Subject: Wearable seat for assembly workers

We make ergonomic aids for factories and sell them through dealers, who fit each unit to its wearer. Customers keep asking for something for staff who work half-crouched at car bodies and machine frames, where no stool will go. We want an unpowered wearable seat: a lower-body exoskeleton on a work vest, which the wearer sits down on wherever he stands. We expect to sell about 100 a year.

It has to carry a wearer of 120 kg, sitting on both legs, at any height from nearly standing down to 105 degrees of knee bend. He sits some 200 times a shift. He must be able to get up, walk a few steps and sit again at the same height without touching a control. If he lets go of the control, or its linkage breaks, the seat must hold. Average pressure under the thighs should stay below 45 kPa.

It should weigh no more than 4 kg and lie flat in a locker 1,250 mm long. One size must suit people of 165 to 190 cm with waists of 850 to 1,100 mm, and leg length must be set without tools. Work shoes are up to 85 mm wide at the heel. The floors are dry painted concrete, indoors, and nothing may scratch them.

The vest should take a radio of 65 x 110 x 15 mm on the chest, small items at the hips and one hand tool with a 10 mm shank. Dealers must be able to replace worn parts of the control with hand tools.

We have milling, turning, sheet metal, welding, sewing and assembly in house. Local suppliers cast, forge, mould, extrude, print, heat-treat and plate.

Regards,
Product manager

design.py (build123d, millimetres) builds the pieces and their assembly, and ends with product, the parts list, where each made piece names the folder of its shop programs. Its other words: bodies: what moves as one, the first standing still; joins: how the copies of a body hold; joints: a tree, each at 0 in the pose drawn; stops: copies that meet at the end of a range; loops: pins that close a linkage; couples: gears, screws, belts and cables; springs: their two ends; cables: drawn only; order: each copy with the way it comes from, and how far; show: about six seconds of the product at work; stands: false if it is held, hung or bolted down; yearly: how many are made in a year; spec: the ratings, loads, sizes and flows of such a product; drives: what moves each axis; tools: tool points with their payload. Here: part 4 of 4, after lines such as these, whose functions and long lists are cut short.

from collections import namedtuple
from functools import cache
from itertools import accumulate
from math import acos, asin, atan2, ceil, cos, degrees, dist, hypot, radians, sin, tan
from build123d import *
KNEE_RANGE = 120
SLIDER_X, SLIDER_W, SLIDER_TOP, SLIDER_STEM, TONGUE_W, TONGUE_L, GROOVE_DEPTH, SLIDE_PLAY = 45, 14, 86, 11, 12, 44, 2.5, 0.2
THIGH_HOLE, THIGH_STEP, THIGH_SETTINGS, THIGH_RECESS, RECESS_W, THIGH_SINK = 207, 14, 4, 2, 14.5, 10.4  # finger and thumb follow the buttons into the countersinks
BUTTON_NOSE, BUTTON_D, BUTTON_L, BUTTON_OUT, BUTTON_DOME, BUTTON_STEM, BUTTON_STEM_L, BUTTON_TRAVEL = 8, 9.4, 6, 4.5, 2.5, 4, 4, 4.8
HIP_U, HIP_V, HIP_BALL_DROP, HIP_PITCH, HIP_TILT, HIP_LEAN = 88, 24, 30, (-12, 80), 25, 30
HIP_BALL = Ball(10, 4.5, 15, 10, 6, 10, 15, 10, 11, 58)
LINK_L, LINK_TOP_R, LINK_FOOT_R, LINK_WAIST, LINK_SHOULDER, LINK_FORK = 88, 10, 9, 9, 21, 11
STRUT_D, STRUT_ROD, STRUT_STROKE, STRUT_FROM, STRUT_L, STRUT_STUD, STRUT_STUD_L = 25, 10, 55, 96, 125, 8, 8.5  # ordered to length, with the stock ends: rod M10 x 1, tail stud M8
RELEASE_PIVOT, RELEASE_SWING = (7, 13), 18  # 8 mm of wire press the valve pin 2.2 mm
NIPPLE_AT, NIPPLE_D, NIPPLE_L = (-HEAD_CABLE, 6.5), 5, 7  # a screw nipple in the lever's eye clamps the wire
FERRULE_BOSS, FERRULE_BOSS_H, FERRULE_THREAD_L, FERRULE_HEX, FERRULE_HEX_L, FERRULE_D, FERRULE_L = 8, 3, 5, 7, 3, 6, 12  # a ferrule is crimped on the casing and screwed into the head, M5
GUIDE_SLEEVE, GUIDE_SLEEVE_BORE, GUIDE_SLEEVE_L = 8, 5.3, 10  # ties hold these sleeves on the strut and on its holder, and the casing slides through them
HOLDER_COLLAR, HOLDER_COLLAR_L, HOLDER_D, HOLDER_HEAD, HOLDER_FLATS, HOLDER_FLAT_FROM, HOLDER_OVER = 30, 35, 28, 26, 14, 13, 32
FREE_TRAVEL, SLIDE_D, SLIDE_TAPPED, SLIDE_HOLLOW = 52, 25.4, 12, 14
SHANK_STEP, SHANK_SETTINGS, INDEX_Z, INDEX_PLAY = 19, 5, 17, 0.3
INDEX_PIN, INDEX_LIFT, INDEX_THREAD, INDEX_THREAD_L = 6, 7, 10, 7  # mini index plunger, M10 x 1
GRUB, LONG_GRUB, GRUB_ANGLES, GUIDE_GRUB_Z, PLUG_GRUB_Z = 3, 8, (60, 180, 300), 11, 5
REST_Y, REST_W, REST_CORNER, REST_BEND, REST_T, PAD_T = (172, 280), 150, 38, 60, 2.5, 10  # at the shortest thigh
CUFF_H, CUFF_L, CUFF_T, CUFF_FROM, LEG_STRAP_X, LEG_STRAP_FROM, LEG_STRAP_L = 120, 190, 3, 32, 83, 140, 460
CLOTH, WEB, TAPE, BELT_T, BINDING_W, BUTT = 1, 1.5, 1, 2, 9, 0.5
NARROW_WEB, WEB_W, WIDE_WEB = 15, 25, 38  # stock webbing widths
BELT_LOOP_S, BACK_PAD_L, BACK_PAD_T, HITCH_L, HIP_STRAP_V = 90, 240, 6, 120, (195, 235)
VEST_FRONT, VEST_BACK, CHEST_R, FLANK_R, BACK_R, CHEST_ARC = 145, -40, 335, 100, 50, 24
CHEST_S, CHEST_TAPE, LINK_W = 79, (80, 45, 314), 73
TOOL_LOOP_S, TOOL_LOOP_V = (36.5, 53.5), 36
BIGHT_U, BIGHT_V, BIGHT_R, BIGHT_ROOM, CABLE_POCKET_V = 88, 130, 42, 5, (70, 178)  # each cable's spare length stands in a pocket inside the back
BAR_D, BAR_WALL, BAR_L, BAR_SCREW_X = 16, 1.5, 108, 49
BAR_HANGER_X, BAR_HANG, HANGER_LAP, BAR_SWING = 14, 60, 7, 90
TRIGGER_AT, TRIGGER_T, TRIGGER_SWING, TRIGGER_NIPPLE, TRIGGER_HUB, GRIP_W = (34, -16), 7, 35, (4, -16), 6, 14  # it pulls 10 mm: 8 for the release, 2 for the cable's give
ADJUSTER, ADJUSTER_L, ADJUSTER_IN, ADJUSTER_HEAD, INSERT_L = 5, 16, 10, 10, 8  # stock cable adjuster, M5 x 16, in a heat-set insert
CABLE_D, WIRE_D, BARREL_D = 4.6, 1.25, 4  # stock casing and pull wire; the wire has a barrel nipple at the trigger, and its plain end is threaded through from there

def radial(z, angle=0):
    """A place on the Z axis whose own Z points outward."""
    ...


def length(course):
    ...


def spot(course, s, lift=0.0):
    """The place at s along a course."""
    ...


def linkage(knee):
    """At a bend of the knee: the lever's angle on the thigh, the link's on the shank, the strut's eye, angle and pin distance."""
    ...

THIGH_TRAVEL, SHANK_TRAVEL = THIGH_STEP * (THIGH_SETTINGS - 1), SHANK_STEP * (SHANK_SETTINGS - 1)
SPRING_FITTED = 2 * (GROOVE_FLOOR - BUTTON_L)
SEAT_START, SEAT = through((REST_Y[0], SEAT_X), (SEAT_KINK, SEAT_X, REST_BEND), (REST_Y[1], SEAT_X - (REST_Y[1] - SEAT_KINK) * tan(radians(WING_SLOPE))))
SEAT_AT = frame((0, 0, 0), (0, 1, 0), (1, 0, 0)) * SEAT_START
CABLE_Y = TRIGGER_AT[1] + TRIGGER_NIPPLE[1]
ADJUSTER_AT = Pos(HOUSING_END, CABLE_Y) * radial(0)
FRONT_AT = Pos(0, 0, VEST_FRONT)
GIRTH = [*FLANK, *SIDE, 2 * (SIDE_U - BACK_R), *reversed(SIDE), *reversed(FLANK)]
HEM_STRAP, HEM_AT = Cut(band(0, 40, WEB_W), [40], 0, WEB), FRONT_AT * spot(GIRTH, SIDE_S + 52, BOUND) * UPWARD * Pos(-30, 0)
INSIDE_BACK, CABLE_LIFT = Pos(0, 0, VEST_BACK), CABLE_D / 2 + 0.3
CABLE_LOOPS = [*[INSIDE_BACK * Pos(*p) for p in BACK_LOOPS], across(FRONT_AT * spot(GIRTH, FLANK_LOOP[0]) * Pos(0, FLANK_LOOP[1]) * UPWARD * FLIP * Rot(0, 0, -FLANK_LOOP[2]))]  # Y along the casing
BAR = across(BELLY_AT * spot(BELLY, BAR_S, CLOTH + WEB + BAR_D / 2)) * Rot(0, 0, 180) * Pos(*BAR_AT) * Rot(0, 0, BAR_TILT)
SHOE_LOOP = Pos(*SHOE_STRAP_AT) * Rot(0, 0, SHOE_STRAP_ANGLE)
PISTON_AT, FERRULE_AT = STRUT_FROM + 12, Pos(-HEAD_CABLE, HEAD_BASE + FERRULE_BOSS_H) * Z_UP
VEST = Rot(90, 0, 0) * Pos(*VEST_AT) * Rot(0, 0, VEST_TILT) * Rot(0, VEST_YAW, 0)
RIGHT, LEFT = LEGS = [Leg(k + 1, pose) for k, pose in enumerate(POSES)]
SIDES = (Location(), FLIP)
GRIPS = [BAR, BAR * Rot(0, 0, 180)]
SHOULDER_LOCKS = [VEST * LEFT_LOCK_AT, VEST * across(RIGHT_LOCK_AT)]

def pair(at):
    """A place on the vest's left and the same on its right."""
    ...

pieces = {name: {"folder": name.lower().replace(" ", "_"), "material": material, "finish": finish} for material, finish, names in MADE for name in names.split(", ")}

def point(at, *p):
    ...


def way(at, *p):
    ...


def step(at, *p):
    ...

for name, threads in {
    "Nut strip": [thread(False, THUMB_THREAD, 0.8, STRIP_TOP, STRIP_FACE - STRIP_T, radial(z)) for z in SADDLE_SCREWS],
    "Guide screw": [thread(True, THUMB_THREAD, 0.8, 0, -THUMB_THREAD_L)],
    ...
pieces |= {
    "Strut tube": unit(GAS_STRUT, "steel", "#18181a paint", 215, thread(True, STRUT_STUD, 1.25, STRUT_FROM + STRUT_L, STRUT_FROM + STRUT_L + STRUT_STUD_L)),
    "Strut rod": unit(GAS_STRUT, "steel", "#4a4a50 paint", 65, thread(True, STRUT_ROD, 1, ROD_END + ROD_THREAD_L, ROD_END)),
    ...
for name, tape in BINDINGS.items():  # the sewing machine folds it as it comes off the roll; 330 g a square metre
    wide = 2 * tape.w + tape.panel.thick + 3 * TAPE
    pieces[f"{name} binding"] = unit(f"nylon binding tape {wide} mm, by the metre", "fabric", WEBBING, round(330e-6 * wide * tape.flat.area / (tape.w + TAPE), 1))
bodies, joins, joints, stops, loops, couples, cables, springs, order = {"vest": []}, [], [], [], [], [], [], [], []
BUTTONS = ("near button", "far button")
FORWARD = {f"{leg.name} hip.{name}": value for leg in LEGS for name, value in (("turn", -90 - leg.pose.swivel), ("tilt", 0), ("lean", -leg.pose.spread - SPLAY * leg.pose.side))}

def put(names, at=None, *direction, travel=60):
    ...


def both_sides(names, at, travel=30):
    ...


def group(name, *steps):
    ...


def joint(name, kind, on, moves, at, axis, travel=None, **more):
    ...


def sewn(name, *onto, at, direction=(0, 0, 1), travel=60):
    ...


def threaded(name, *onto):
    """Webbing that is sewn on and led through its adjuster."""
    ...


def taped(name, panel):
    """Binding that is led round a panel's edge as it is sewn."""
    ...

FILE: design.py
def build_leg(leg):
    """Lists one leg's bodies, joints and steps, and gives the name of its group."""
    n, pose, Name = leg.name, leg.pose, leg.name.capitalize()
    B = lambda link: f"{n} {link}"
    screws, pins, short_pins, link_bushes = leg.copies("Pin screw", 8), leg.copies("Long pin", 2), leg.copies("Short pin", 2), leg.copies("Link bush", 2)
    near, far, housing = leg["Near thigh plate"], leg["Far thigh plate"], leg["Shank housing"]
    cuff, cuff_binding, cuff_band, strap = (f"{Name} {piece}-1" for piece in ("cuff", "cuff binding", "cuff band", "leg strap"))
    bumpers, knee_bushes, knee_pins, knee_nuts, knee_screws = (leg.copies(piece, 2) for piece in ("Knee bumper", "Knee bush", "Knee pin", "Knee nut", "Knee screw"))
    lever_bushes, collars, buttons, sleeves = (leg.copies(piece, 2) for piece in ("Lever bush", "Strap collar", "Thigh button", "Cable guide"))
    frame_screws, strap_screws, spacers = (leg.copies(piece, 2) for piece in ("Frame screw", "Strap screw", "Spacer"))
    seat_screws, seat_inserts = leg.copies("Seat screw", 4), leg.copies("Seat insert", 4)
    bush_grubs, plug_grubs, heel_rivets, strap_rivets = leg.copies("Bush set screw", 3), leg.copies("Plug set screw", 3), leg.copies("Heel rivet", 2), leg.copies("Strap rivet", 2)
    one = lambda names: [leg[piece] for piece in names.split(", ")]
    bodies.update({
        B("hip"): one("Hip eye, Hip pin, Hip socket"),
        B("slider"): [*one("Thigh slider, Hip stud, Button spring, Thigh rest, Seat pad, Pad cover"), *seat_screws, *seat_inserts],
        B("near button"): buttons[:1],
        B("far button"): buttons[1:],
        B("thigh"): [near, far, *spacers, *frame_screws, *strap_screws, *collars, *pins, *screws[:4], *bumpers, *knee_pins, *knee_nuts, *knee_screws,
                     *one("Cuff anchor, Cuff tail, Ring tab, Cuff ring"), cuff, cuff_binding, cuff_band, strap],
        B("lever"): [*one("Knee lever, Eye pin"), *lever_bushes, link_bushes[0]],
        B("link"): [leg["Knee link"], link_bushes[1], short_pins[0], *screws[4:6]],
        B("rod"): one("Strut rod, Release head, Rod nut, Rod washer, Bump stop, Casing ferrule"),
        B("release"): one("Release lever, Screw nipple"),
        B("strut"): [*one("Strut tube, Slide piston, Cable tie"), sleeves[0]],
        B("holder"): [*one("Strut holder, Holder bush, Strut buffer, Keep screw, Holder tie"), sleeves[1]],
        B("shank"): [housing, *knee_bushes, short_pins[1], *screws[6:], *bush_grubs, *one("Lower tube, Saddle, Nut strip, Guide screw, Saddle screw, Guide bush, Plunger body")],
        B("index pin"): one("Plunger knob"),
        B("foot"): [*one("Inner tube, Guide piston, Piston pin, Foot plug, Foot stem, Foot, Sole"), *plug_grubs],
        B("collar"): one("Stirrup collar, Ankle stud"),
        B("stirrup"): [*one("Ankle socket, Heel screw, Heel band, Heel backing, Stirrup arch, Shoe strap, Buckle"), *heel_rivets, *strap_rivets],
        B("trigger"): one("Trigger, Barrel nipple"),
    })
    joins.extend([[leg[a], leg[b], how] for a, b, how in (
        ("Hip pin", "Hip eye", "press"), ("Bump stop", "Strut rod", "press"), ("Eye pin", "Knee lever", "press"),
        ("Lower tube", "Shank housing", "glue"), ("Piston pin", "Inner tube", "press"), ("Sole", "Foot", "glue"), ("Seat pad", "Thigh rest", "glue"), ("Pad cover", "Seat pad", "glue"),
        ("Cable tie", "Strut tube", "tie"), ("Holder tie", "Strut holder", "tie"), ("Holder bush", "Strut holder", "press"), ("Strut buffer", "Strut holder", "glue"),
        ("Shoe strap", "Buckle", "sew"))])
    joins.extend([*[[tie, sleeve, "tie"] for tie, sleeve in zip(one("Cable tie, Holder tie"), sleeves)], *[[insert, leg["Thigh rest"], "press"] for insert in seat_inserts],
                  *[[name, plate, "press"] for names in (knee_pins, knee_nuts) for name, plate in zip(names, (near, far))]])
    joins.extend([rivet, leg[piece], "stake"] for rivets, held in ((strap_rivets, "Shoe strap"), (heel_rivets, "Heel band")) for rivet in rivets for piece in ("Stirrup arch", held))
    joins.extend([*[[bush, leg["Knee lever"], "press"] for bush in (*lever_bushes, link_bushes[0])], [link_bushes[1], leg["Knee link"], "press"], *[[bush, housing, "press"] for bush in knee_bushes], [bumpers[0], near, "glue"], [bumpers[1], far, "glue"]])

    other, grip, hip_set = LEGS[-leg.number], GRIPS[leg.number - 1], FORWARD | {B("hip pitch"): 0}
    trigger, thigh_range = VEST * grip * Pos(*TRIGGER_AT), [(pose.thigh - THIGH_SETTINGS + 1) * THIGH_STEP, pose.thigh * THIGH_STEP]
    joint(B("hip pitch"), "hinge", "vest", B("hip"), leg.hip, (0, 0, 1), list(HIP_PITCH), holds_by="load",
          after=FORWARD | {"bar swing": BAR_SWING, B("hip.tilt"): -HIP_TILT})
    lean = [way * HIP_LEAN - pose.spread for way in (-1, 1)]
    joint(B("hip"), "ball", B("hip"), B("slider"), leg.slider * Pos(0, SLIDER_TOP + HIP_BALL.reach), (0, 1, 0), {"tilt": [-HIP_TILT, HIP_TILT], "lean": lean, "turn": [-120, 0]}, holds_by="load",
          after={f"{other.name} hip.lean": HIP_LEAN * pose.side - other.pose.spread, "bar swing": BAR_SWING})
    for name, side, button in zip(BUTTONS, SIDES, buttons):
        joint(B(name), "slide", B("slider"), B(name), leg.slider * side, (0, 0, -1), [0, BUTTON_TRAVEL], holds_by=[leg["Button spring"], button])
    joint(B("thigh length"), "slide", B("slider"), B("thigh"), leg.slider, (0, 1, 0), thigh_range, after={B(name): BUTTON_TRAVEL for name in BUTTONS}, holds_by=[buttons[0], near])
    joint(B("knee"), "hinge", B("thigh"), B("shank"), leg.thigh, (0, 0, -1), [-pose.knee, KNEE_RANGE - pose.knee], holds_by="load", after=hip_set | {B("free travel"): 0})
    joint(B("lever"), "hinge", B("thigh"), B("lever"), leg.lever, (0, 0, -1))
    joint(B("link"), "hinge", B("shank"), B("link"), leg.link, (0, 0, 1))
    joint(B("strut pivot"), "hinge", B("thigh"), B("holder"), leg.pivot, (0, 0, 1))
    joint(B("free travel"), "slide", B("holder"), B("strut"), leg.pivot, (0, -1, 0), [0, FREE_TRAVEL], holds_by="load", after=hip_set | {B("knee"): -pose.knee})
    joint(B("strut"), "slide", B("strut"), B("rod"), leg.head * Pos(0, PISTON_AT), (0, 1, 0), [-leg.squeeze, STRUT_STROKE - leg.squeeze], holds_by=one("Strut tube, Strut rod"))
    joint(B("release"), "hinge", B("rod"), B("release"), leg.head * Pos(*RELEASE_PIVOT), (0, 0, -1))
    joint(B("trigger"), "hinge", "control bar", B("trigger"), trigger, (0, 0, -1), [0, TRIGGER_SWING], holds_by="hand")
    joint(B("index pin"), "slide", B("shank"), B("index pin"), leg.plunger, (0, 0, 1), [0, INDEX_LIFT], holds_by=one("Plunger body, Plunger knob"))
    shank_range = [-pose.shank * SHANK_STEP, SHANK_TRAVEL - pose.shank * SHANK_STEP]
    joint(B("shank length"), "slide", B("shank"), B("foot"), leg.tube, (0, 0, -1), shank_range, after={B("index pin"): INDEX_LIFT}, holds_by=one("Plunger knob, Inner tube"))
    joint(B("collar"), "hinge", B("foot"), B("collar"), leg.collar, (0, 0, 1), holds_by="load")
    joint(B("ankle"), "ball", B("collar"), B("stirrup"), leg.socket, (0, 0, 1), slack=True)
    loops.extend([{"between": [B("link"), B("lever")], "at": point(leg.link, 0, LINK_L, 0), "axis": way(leg.link, 0, 0, 1)},
                  {"between": [B("rod"), B("lever")], "at": point(leg.head), "axis": way(leg.head, 0, 0, 1)}])
    couples.append({"follows": B("release"), "drive": B("trigger"), "ratio": RELEASE_SWING / TRIGGER_SWING, "cable": True})
    springs.append({"copy": leg["Button spring"], "from": [B("far button"), point(leg.slider, 0, 0, -SPRING_FITTED / 2)], "to": [B("near button"), point(leg.slider, 0, 0, SPRING_FITTED / 2)]})
    for name, ends, *between in (("thigh length", thigh_range, leg["Thigh slider"], near), ("shank length", shank_range, leg["Inner tube"], leg["Guide screw"]),
                                 ("free travel", [0], *one("Slide piston, Strut buffer")), ("free travel", [FREE_TRAVEL], *one("Slide piston, Keep screw")),
                                 ("trigger", (0, TRIGGER_SWING), leg["Trigger"], leg["Trigger housing"]), ("knee", [-pose.knee], bumpers[0], housing),
                                 ("knee", [KNEE_RANGE - pose.knee], leg["Bump stop"], leg["Strut tube"])):
        stops.extend({"joint": B(name), "at": end, "between": between} for end in ends)

    T = leg.thigh
    holder = group(B("holder"), put(leg["Strut holder"]), put(leg["Holder bush"], T, 0, 0, 1), put(leg["Strut buffer"], leg.strut, 0, 0, -1, travel=100))
    strut = group(B("strut"), put(one("Strut tube, Strut rod")), *[put(name, leg.strut, 0, 0, -1) for name in one("Bump stop, Rod washer, Rod nut")], put(one("Release head, Release lever, Screw nipple"), leg.strut, 0, 0, -1),
                  put(leg["Slide piston"], leg.strut, 0, 0, 1), put(holder, leg.strut, 0, 0, 1, travel=100), put(leg["Keep screw"], leg.strut, 1, 0, 0))
    lever = group(B("lever"), put(leg["Knee lever"]), *both_sides(lever_bushes, T), put(link_bushes[0], T, 0, 0, 1), put(strut, leg.lever, -1, 0, 0), put(leg["Eye pin"], T, 0, 0, 1))
    seat = group(B("seat"), put(leg["Thigh rest"]), put(seat_inserts, T, -1, 0, 0), put(leg["Seat pad"], T, 1, 0, 0), put(leg["Pad cover"], T, 1, 0, 0))
    slider = group(B("slider"), put(leg["Thigh slider"]), put(one("Hip stud, Hip socket"), T, 0, 1, 0), put(seat, T, 1, 0, 0), put(seat_screws, T, -1, 0, 0),
                   put(leg["Button spring"], T, 0, 0, 1), *both_sides(buttons, T))
    near_side, far_side = (group(B(name), put(plate), put(nut, T, 0, 0, z)) for name, plate, nut, z in zip(("near side", "far side"), (near, far), knee_nuts, (-1, 1)))
    foot = group(B("foot"), put(leg["Foot stem"]), put(leg["Stirrup collar"], leg.tube, 0, 0, 1), put(leg["Foot"], leg.tube, 0, 0, -1), put(leg["Sole"], leg.tube, 0, 0, -1))
    inner = group(B("inner tube"), put(leg["Inner tube"]), put(leg["Guide piston"], leg.tube, 0, 0, 1), put(leg["Piston pin"], leg.tube, 0, 1, 0), put(leg["Foot plug"], leg.tube, 0, 0, -1))
    telescope = group(B("telescope"), put(leg["Lower tube"]), {"put": [leg["Nut strip"]], "path": [step(leg.tube, -8, 0, 0), step(leg.tube, 0, 0, -120)]}, put(leg["Saddle"], leg.tube, 1, 0, 0),
                      put(leg["Saddle screw"], leg.tube, 1, 0, 0), put(leg["Guide bush"], leg.tube, 0, 0, -1),
                      *[put(grub, leg.tube * radial(0, a), 0, 0, 1) for grub, a in zip(bush_grubs, GRUB_ANGLES)], put(inner, leg.tube, 0, 0, 1, travel=340),
                      put(leg["Guide screw"], leg.tube, 1, 0, 0), put(one("Plunger body, Plunger knob"), leg.tube, 1, 0, 0))
    shank = group(B("shank"), put(housing), *both_sides(knee_bushes, T), put(telescope, leg.tube, 0, 0, -1, travel=90), put(foot, leg.tube, 0, 0, -1),
                  *[put(grub, leg.tube * radial(0, a), 0, 0, 1) for grub, a in zip(plug_grubs, GRUB_ANGLES)], put(one("Ankle stud, Ankle socket"), leg.stud, 0, 0, 1))
    link = group(B("link"), put(leg["Knee link"]), put(link_bushes[1], T, 0, 0, 1))
    stirrup = group(B("stirrup"), put(leg["Buckle"]), threaded(leg["Shoe strap"]), put(leg["Stirrup arch"], leg.stirrup * SHOE_LOOP, 0, 1, 0, travel=120), *both_sides(strap_rivets, leg.stirrup),
                    put(leg["Heel band"], leg.stirrup, 1, 0, 0), *both_sides(heel_rivets, leg.stirrup), put(leg["Heel backing"], leg.stirrup, -1, 0, 0, travel=15))
    ring = group(B("cuff ring"), put(leg["Cuff ring"]), threaded(leg["Ring tab"], leg["Cuff ring"]))
    joins.append([leg["Ring tab"], leg["Cuff anchor"], "sew"])
    padded = group(B("cuff"), put(cuff), taped(cuff_binding, cuff), sewn(leg["Cuff tail"], cuff_binding, at=T, direction=(0, 1, 0), travel=CUFF_H),
                   sewn(cuff_band, cuff, at=None) | {"in_place": "wound"},  # the band is sewn on flat and rolls up with the cuff
                   sewn(leg["Cuff anchor"], cuff_band, at=T, direction=(0, 0, -1)), put(ring, T, 0, 0, -1), sewn(strap, leg["Cuff anchor"], at=T, direction=(1, 0, 0)))
    return group(B("leg"), put(far_side), put(spacers, T, 0, 0, 1), put(lever, T, 0, 0, 1), put(slider, T, 0, 0, 1, travel=120), put(near_side, T, 0, 0, 1, travel=90),
                 *both_sides(frame_screws, T), put(pins, T, 0, 0, 1), put(screws[0:4:2], T, 0, 0, 1), put(screws[1:4:2], T, 0, 0, -1), *both_sides(bumpers, T),
                 {"put": [padded], "path": [step(T, 0, -40, 0), step(T, 200, 0, 0)]}, *both_sides(collars, T), *both_sides(strap_screws, T),
                 put(shank, leg.shank, 1, -0.4, 0, travel=150), *both_sides(knee_pins, T), *both_sides(knee_screws, T),
                 put(link, leg.shank, -1, 0, 0), put(short_pins, T, 0, 0, 1), put(screws[4::2], T, 0, 0, 1), put(screws[5::2], T, 0, 0, -1),
                 put(leg["Hip eye"], leg.ball, 0, 1, 0), put(stirrup, leg.socket, 0, 0, 1), put(leg["Heel screw"], leg.socket, 0, 0, 1, travel=20),
                 # the casing comes with its ferrule and both sleeves on it
                 put(leg["Casing ferrule"], leg.strut, 0, 0, 1, travel=20), put(sleeves, leg.strut, -1, 0, 0, travel=15), {"put": one("Cable tie, Holder tie"), "in_place": "tied"})


def build_front(Side, k):
    """Sews one front with its pocket, tapes and straps, and gives the name of its group."""
    face = lambda s: pair(FRONT_AT * spot(GIRTH, s))[k - 1]
    front, pocket, floor, flap, roof, yoke = (f"{Side} {piece}-1" for piece in ("front", "pocket", "pocket gusset", "pocket flap", "flap gusset", "yoke"))
    joins.extend([[floor, front, "sew"], [pocket, front, "sew"], [roof, front, "sew"], [f"{Side} yoke binding-1", f"Elastic-{k}", "sew"]])
    bag = group(f"{Side.lower()} pocket", put(pocket), sewn(floor, pocket, at=VEST, direction=(0, -1, 0)), sewn(f"Pocket loop tape-{k}", pocket, at=face(130)))
    lid = group(f"{Side.lower()} pocket flap", put(flap), sewn(f"{Side} pocket reflector-1", flap, at=face(130)), sewn(f"Flap hook tape-{k}", flap, at=face(130), direction=(0, 0, -1)),
                taped(f"{Side} pocket binding-1", flap), sewn(roof, flap, at=face(130), direction=(0, 0, -1)))
    steps = [put(front), taped(f"{Side} front binding-1", front), taped(f"{Side} armhole binding-1", front), sewn(f"Chest reflector-{k}", front, at=face(CHEST_S)),
             put(bag, face(130), 0, 0, 1), put(lid, face(130), 0, 0, 1),
             sewn(f"Elastic-{k}", front, at=face(CHEST_S), direction=(0, 0, -1)), sewn(f"Belt loop-{k}", front, at=face(BELT_LOOP_S), direction=(0, 0, -1))]
    if Side == "Left":
        joins.extend([name, front, "sew"] for name in ("Pouch-1", "Outer pouch gusset-1", "Inner pouch gusset-1", "Pouch flap-1"))
        pouch = group("pouch", put("Pouch-1"), *[sewn(f"{name} pouch gusset-1", "Pouch-1", at=face(CHEST_S), direction=(x, 0, 0)) for name, x in (("Outer", 1), ("Inner", -1))],
                      sewn("Lower pouch strap-1", "Pouch-1", at=face(CHEST_S)))
        cover = group("pouch flap", put("Pouch flap-1"), taped("Pouch binding-1", "Pouch flap-1"), sewn("Upper pouch strap-1", "Pouch flap-1", at=face(CHEST_S)))
        steps += [put(pouch, face(CHEST_S), 0, 0, 1), put(cover, face(CHEST_S), 0, 0, 1), sewn("Buckle-4", "Lower pouch strap-1", "Upper pouch strap-1", at=face(CHEST_S))]
    else:
        steps += [sewn("Tool loop-1", front, at=face(TOOL_LOOP_S[1])), sewn("Cable loop-4", front, at=VEST * CABLE_LOOPS[3])]
    shoulder = group(f"{Side.lower()} yoke", put(yoke), taped(f"{Side} yoke binding-1", yoke))
    return group(f"{Side.lower()} front", *steps, put(shoulder, SHOULDER_LOCKS[k - 1], 0, 0, 1))


def build_shoulder(Side, k):
    """Sews one flap with the tab that carries its ladder lock."""
    flap, tape, tab, at = f"Shoulder flap-{k}", f"Flap binding-{k}", f"Shoulder tab-{k}", SHOULDER_LOCKS[k - 1]
    joins.extend([[flap, "Back binding-1", "sew"], [f"Ladder lock-{k}", tab, "sew"]])
    return group(f"{Side.lower()} shoulder", put(flap), taped(tape, flap), put(f"Ladder lock-{k}", at, 0, 0, 1), threaded(tab, tape), sewn(f"Keeper-{k}", tab, at=at))


bodies["control bar"] = ["Control bar-1", "Bar hanger-1", "Hanger rivet-1", *[f"{piece}-{k}" for piece in ("Trigger housing", "Trigger pin", "Trigger clip", "Bar clamp", "Bar screw", "Bar plug", "Cable adjuster", "Adjuster nut", "Adjuster insert") for k in (1, 2)]]
joint("bar swing", "hinge", "vest", "control bar", VEST * BAR * Pos(BAR_HANGER_X, BAR_HANG, -BAR_D / 2 - WEB), (-1, 0, 0), [0, BAR_SWING], flexes="Bar hanger-1", holds_by="hand")
legs = [build_leg(leg) for leg in LEGS]
fronts = [build_front(Side, k + 1) for k, Side in enumerate(("Left", "Right"))]
shoulders = [build_shoulder(Side, k + 1) for k, Side in enumerate(("Left", "Right"))]
control = group("control bar", put("Control bar-1"), *[move for k, grip in enumerate(GRIPS, 1) for move in (
    put(f"Bar plug-{k}", VEST * grip, 1, 0, 0), put(f"Trigger housing-{k}", VEST * grip, 0, -1, 0), put(f"Bar clamp-{k}", VEST * grip, 0, 1, 0), put(f"Bar screw-{k}", VEST * grip, 0, 1, 0),
    put(group(f"trigger {k}", put(f"Trigger-{k}"), put(f"Barrel nipple-{k}", VEST * grip, 0, 0, 1)), VEST * grip, -1, -1, 0), put(f"Trigger pin-{k}", VEST * grip, 0, 0, 1), put(f"Trigger clip-{k}", VEST * grip, -1, 0, 0, travel=15),
    put(f"Adjuster insert-{k}", VEST * grip, 1, 0, 0), put(f"Adjuster nut-{k}", VEST * grip, 1, 0, 0), put(f"Cable adjuster-{k}", VEST * grip, 1, 0, 0))])
back = group("vest back", put("Vest back-1"), *[taped(tape, "Vest back-1") for tape in ("Back binding-1", "Hem binding-1")],
             *[sewn(name, "Vest back-1", at=VEST) for name in ("Cable pocket-1", "Cable pocket-2", "Cable loop-1", "Cable loop-2", "Cable loop-3")])

# The vest is sewn complete before any metal comes to it
order += [put(fronts[0]), put(fronts[1], VEST, -0.4, 0, 1, travel=150), put("Waist buckle-1", VEST, 0, 0, -1), threaded("Belt-1"),
          put("Back pad-1", VEST, 0, 1, 0), sewn("Hitch patch-1", "Belt-1", at=VEST, direction=(0, 0, -1)),
          *[put(name, VEST, 0, 1, 0, travel=200) for name in shoulders], put(back, VEST, 0, 0, -1, travel=150), put("Buckle-3", VEST, 0, 0, 1)]
for k, Side in enumerate(("Left", "Right"), 1):
    hand, lock = 3 - 2 * k, f"Ladder lock-{k + 2}"
    order += [threaded(f"{Side} shoulder strap-1", f"{Side} yoke binding-1"), threaded(f"{Side} chest strap-1", f"{Side} front binding-1"),
              sewn(f"Side strap-{k}", f"{Side} armhole binding-1", "Vest back-1", at=VEST, direction=(hand, 0, 0), travel=120),
              put(lock, VEST, hand, 0, 0), threaded(f"Waist tab-{k}", f"{Side} front binding-1", lock), threaded(f"Waist strap-{k}", "Hem binding-1"),
              put(f"Hip slider-{k}", VEST, 0, -1, 0), threaded(f"Hip strap-{k}", "Vest back-1", "Belt-1")]
    joins += [[f"Ladder lock-{k}", f"{Side} shoulder strap-1", "clamp"], [lock, f"Waist strap-{k}", "clamp"], [f"Hip slider-{k}", f"Hip strap-{k}", "clamp"]]
order += [sewn("Hem strap-1", "Hem binding-1", at=VEST * HEM_AT), put("Strap slider-1", VEST, 0, -1, 0), sewn("Bar hanger-1", "Right pocket-1", at=VEST * BAR, direction=(0, -1, 0), travel=90)]
for leg, name in zip(LEGS, legs):
    order += [put(name, leg.hip, 0, -1, 0, travel=150), put(leg["Hip pin"], leg.hip, 0, 0, leg.pose.side, travel=40)]
order += [put(control, VEST * BAR, 0, 0, 1), put("Hanger rivet-1", VEST * BAR, 0, 0, 1)]
joins += [["Back pad-1", "Belt-1", "glue"], ["Waist buckle-1", "Belt-1", "clamp"], ["Buckle-3", "Left chest strap-1", "sew"], ["Buckle-3", "Right chest strap-1", "clamp"], ["Strap slider-1", "Hem strap-1", "clamp"],
          *[[f"Adjuster insert-{k}", f"Trigger housing-{k}", "press"] for k in (1, 2)],  # knurled and melted in
          *[["Hanger rivet-1", name, "stake"] for name in ("Bar hanger-1", "Control bar-1")]]


def on(body, at, *p, heading=None):
    return [body, point(at, *p), *([way(at, *heading)] if heading else [])]


# No electrics: each trigger pulls the release lever of one strut through a sheathed cable, and the strut locks when it is let go.
# Both ends of a casing are crimped fast, so a snag pulls on the casing and not on the wire. No bend is under 25 mm.
# The bight in each pocket pays out 200 mm; the longest thigh, with the hip strap let right down, takes 185 at the worst bend of hip and knee.
# The right cable runs inside the hem; the left one behind the belt, and across between the legs. Each then rises into its pocket, and comes down to the sleeves on its strut.
CABLE_Z = VEST_BACK + CABLE_LIFT
TO_POCKET = [[((-55, -84, 161), (0.6, 0.8, -0.1)), ((-60, -21, 140), (-0.7, 0.7, -0.4)), ((-115, -11, 121), (-1, 0, -0.5)), ((-161, -4, 93), (-0.7, 0.45, -0.6)), (CABLE_LOOPS[3], 1),
              ((-186, 35, 6), (0.35, -0.05, -1)), ((-140, 24, -34), (1, -0.3, -0.15)), ((-86, 14, -35), (1, 0, 0))],
             [((-211, 90, 72), (0.2, 0.6, -0.8)), ((-186, 113, 24), (0.7, 0.1, -0.7)), ((-115, 104, -22), (1, -0.3, -0.15)), ((-54, 68, -28), (0.6, -0.8, -0.05)), (CABLE_LOOPS[2], -1),
              ((-31, -20, -35), (0.45, -0.9, 0.05)), ((10, -39, -34), (1, 0.1, 0)), ((92, -23, -34), (1, 0.25, 0))]]


def in_vest(place, heading):
    """The points of a casing at a place on the vest, or at both ends of a sewn loop."""
    if isinstance(place, Location):
        return [on("vest", VEST * place, 0, heading * y, CABLE_LIFT, heading=(0, heading, 0)) for y in (-NARROW_WEB / 2, NARROW_WEB / 2)]
    return [on("vest", VEST, *place, heading=heading)]


for leg, grip, loop, before in zip(LEGS, GRIPS, CABLE_LOOPS, TO_POCKET):
    n, middle = leg.name, -leg.pose.side * BIGHT_U
    spare = [((middle + u, v, CABLE_Z), (x, y, 0)) for u, v, x, y in ((BIGHT_R, BIGHT_V, 0, 1), (0, BIGHT_V + BIGHT_R, -1, 0), (-BIGHT_R, BIGHT_V, 0, -1), (-BIGHT_R, CABLE_POCKET_V[0], 0, -1))]
    casing = [*[on("control bar", VEST * grip * ADJUSTER_AT, 0, 0, ADJUSTER_L - ADJUSTER_IN + z, heading=(0, 0, 1)) for z in (2.5, ADJUSTER_HEAD + 1)],
              *[p for place in (*before, (loop, 1), *spare) for p in in_vest(*place)],
              *[on(f"{n} holder", leg.sleeves[1], 0, 0, z, heading=(0, 0, -1)) for z in (GUIDE_SLEEVE_L + 10, 0)],
              *[on(f"{n} holder", leg.holder, -(HOLDER_COLLAR + CABLE_D) / 2 - 0.1, 0, z, heading=(0, 0, -1)) for z in (HOLDER_COLLAR_L, 3)],
              *[on(f"{n} strut", leg.sleeves[0], 0, 0, z, heading=(0, 0, -1)) for z in (GUIDE_SLEEVE_L - 3, 0)],
              *[on(f"{n} rod", leg.head * FERRULE_AT, 0, 0, z, heading=(0, 0, -1)) for z in (FERRULE_L + 1, 2.5)]]
    cables += [{"d": CABLE_D, "finish": "black rubber", "through": casing},
               {"d": WIRE_D, "finish": "stainless steel", "through": [on(f"{n} trigger", VEST * grip, TRIGGER_AT[0] + TRIGGER_NIPPLE[0], CABLE_Y, 0, heading=(1, 0, 0)), *casing,
                                                                     on(f"{n} release", leg.head, *NIPPLE_AT, 0, heading=(0, -1, 0))]}]


def legs_to(knees, hips, locked_at=None, trigger=0):
    """A strut that is locked at a bend lets the knee straighten on the free travel."""
    move = dict(FORWARD)
    for leg, knee, hip in zip(LEGS, knees, hips):
        free = linkage(knee).reach - linkage(locked_at or knee).reach
        move |= {f"{leg.name} {name}": value for name, value in (("knee", knee - leg.pose.knee), ("hip pitch", hip), ("free travel", round(free, 2)), ("trigger", trigger))}
    return move


def for_both(name, value):
    return {f"{leg.name} {name}": value(leg.pose) if callable(value) else value for leg in LEGS}


def pressed(depth):
    return {f"{leg.name} {name}": depth for leg in LEGS for name in BUTTONS}


SIT, SIT_HIP, THIGH_SET, SHANK_SET = 85, 42, 3, 2
LEG_LOAD, KNEE_TORQUE, RELEASE_FORCE = 590, 160, 80  # N and N m for a wearer of 120 kg; N on the valve pin of the shortened strut
product = {
    "name": "Wearable seat exoskeleton with vest",
    "yearly": 100,
    "pieces": pieces, "bodies": bodies, "joins": joins, "joints": joints, "stops": stops, "loops": loops, "couples": couples,
    "springs": springs, "cables": cables, "order": order,
    "stands": False,  # it is worn
    "drives": [],  # unpowered: the wearer moves every axis, and the struts only hold
    "tools": [{"on": leg["Thigh rest"], "at": point(leg.seat * SEAT_AT * spot(SEAT, length(SEAT) / 2, REST_T)), "payload_kg": 60} for leg in LEGS],
    "show": [{"move": legs_to((40, 40), (0, 0), trigger=TRIGGER_SWING) | pressed(BUTTON_TRAVEL) | for_both("index pin", INDEX_LIFT), "seconds": 1},
             {"move": legs_to((20, 20), (10, 10), trigger=TRIGGER_SWING) | for_both("collar", lambda pose: 180 * pose.side - pose.collar) | for_both("thigh length", lambda pose: (pose.thigh - THIGH_SET) * THIGH_STEP)
                      | for_both("shank length", lambda pose: (SHANK_SET - pose.shank) * SHANK_STEP) | {"bar swing": BAR_SWING}, "seconds": 1},
             {"move": legs_to((20, 20), (10, 10), trigger=TRIGGER_SWING) | pressed(0) | for_both("index pin", 0), "seconds": 0.3},
             {"move": legs_to((SIT, SIT), (SIT_HIP, SIT_HIP), trigger=TRIGGER_SWING), "seconds": 1.1},
             {"move": legs_to((SIT, SIT), (SIT_HIP, SIT_HIP)), "seconds": 0.3},
             {"move": legs_to((0, 0), (0, 0), SIT), "seconds": 0.8},
             {"move": legs_to((10, 60), (-5, 32), SIT), "seconds": 0.6},
             {"move": legs_to((60, 10), (32, -5), SIT), "seconds": 0.7},
             {"move": legs_to((SIT, SIT), (SIT_HIP, SIT_HIP)), "seconds": 0.9}],
    # The seat load runs from the thigh rest to the sole; the hip, on its webbing, only carries the leg
    "spec": {"grams": 4000, "size": [None, None, 1250],
             "loads": [load for leg in LEGS for load in ({"joint": f"{leg.name} knee", "newton_metres": KNEE_TORQUE}, *[{"joint": f"{leg.name} {name} length", "newtons": LEG_LOAD} for name in ("thigh", "shank")])],
             "work": [{"drive": f"{leg.name} trigger", "by": "finger", "out": f"{leg.name} release", "travel": RELEASE_SWING, "newtons": RELEASE_FORCE * RELEASE_PIVOT[0]} for leg in LEGS]},
}
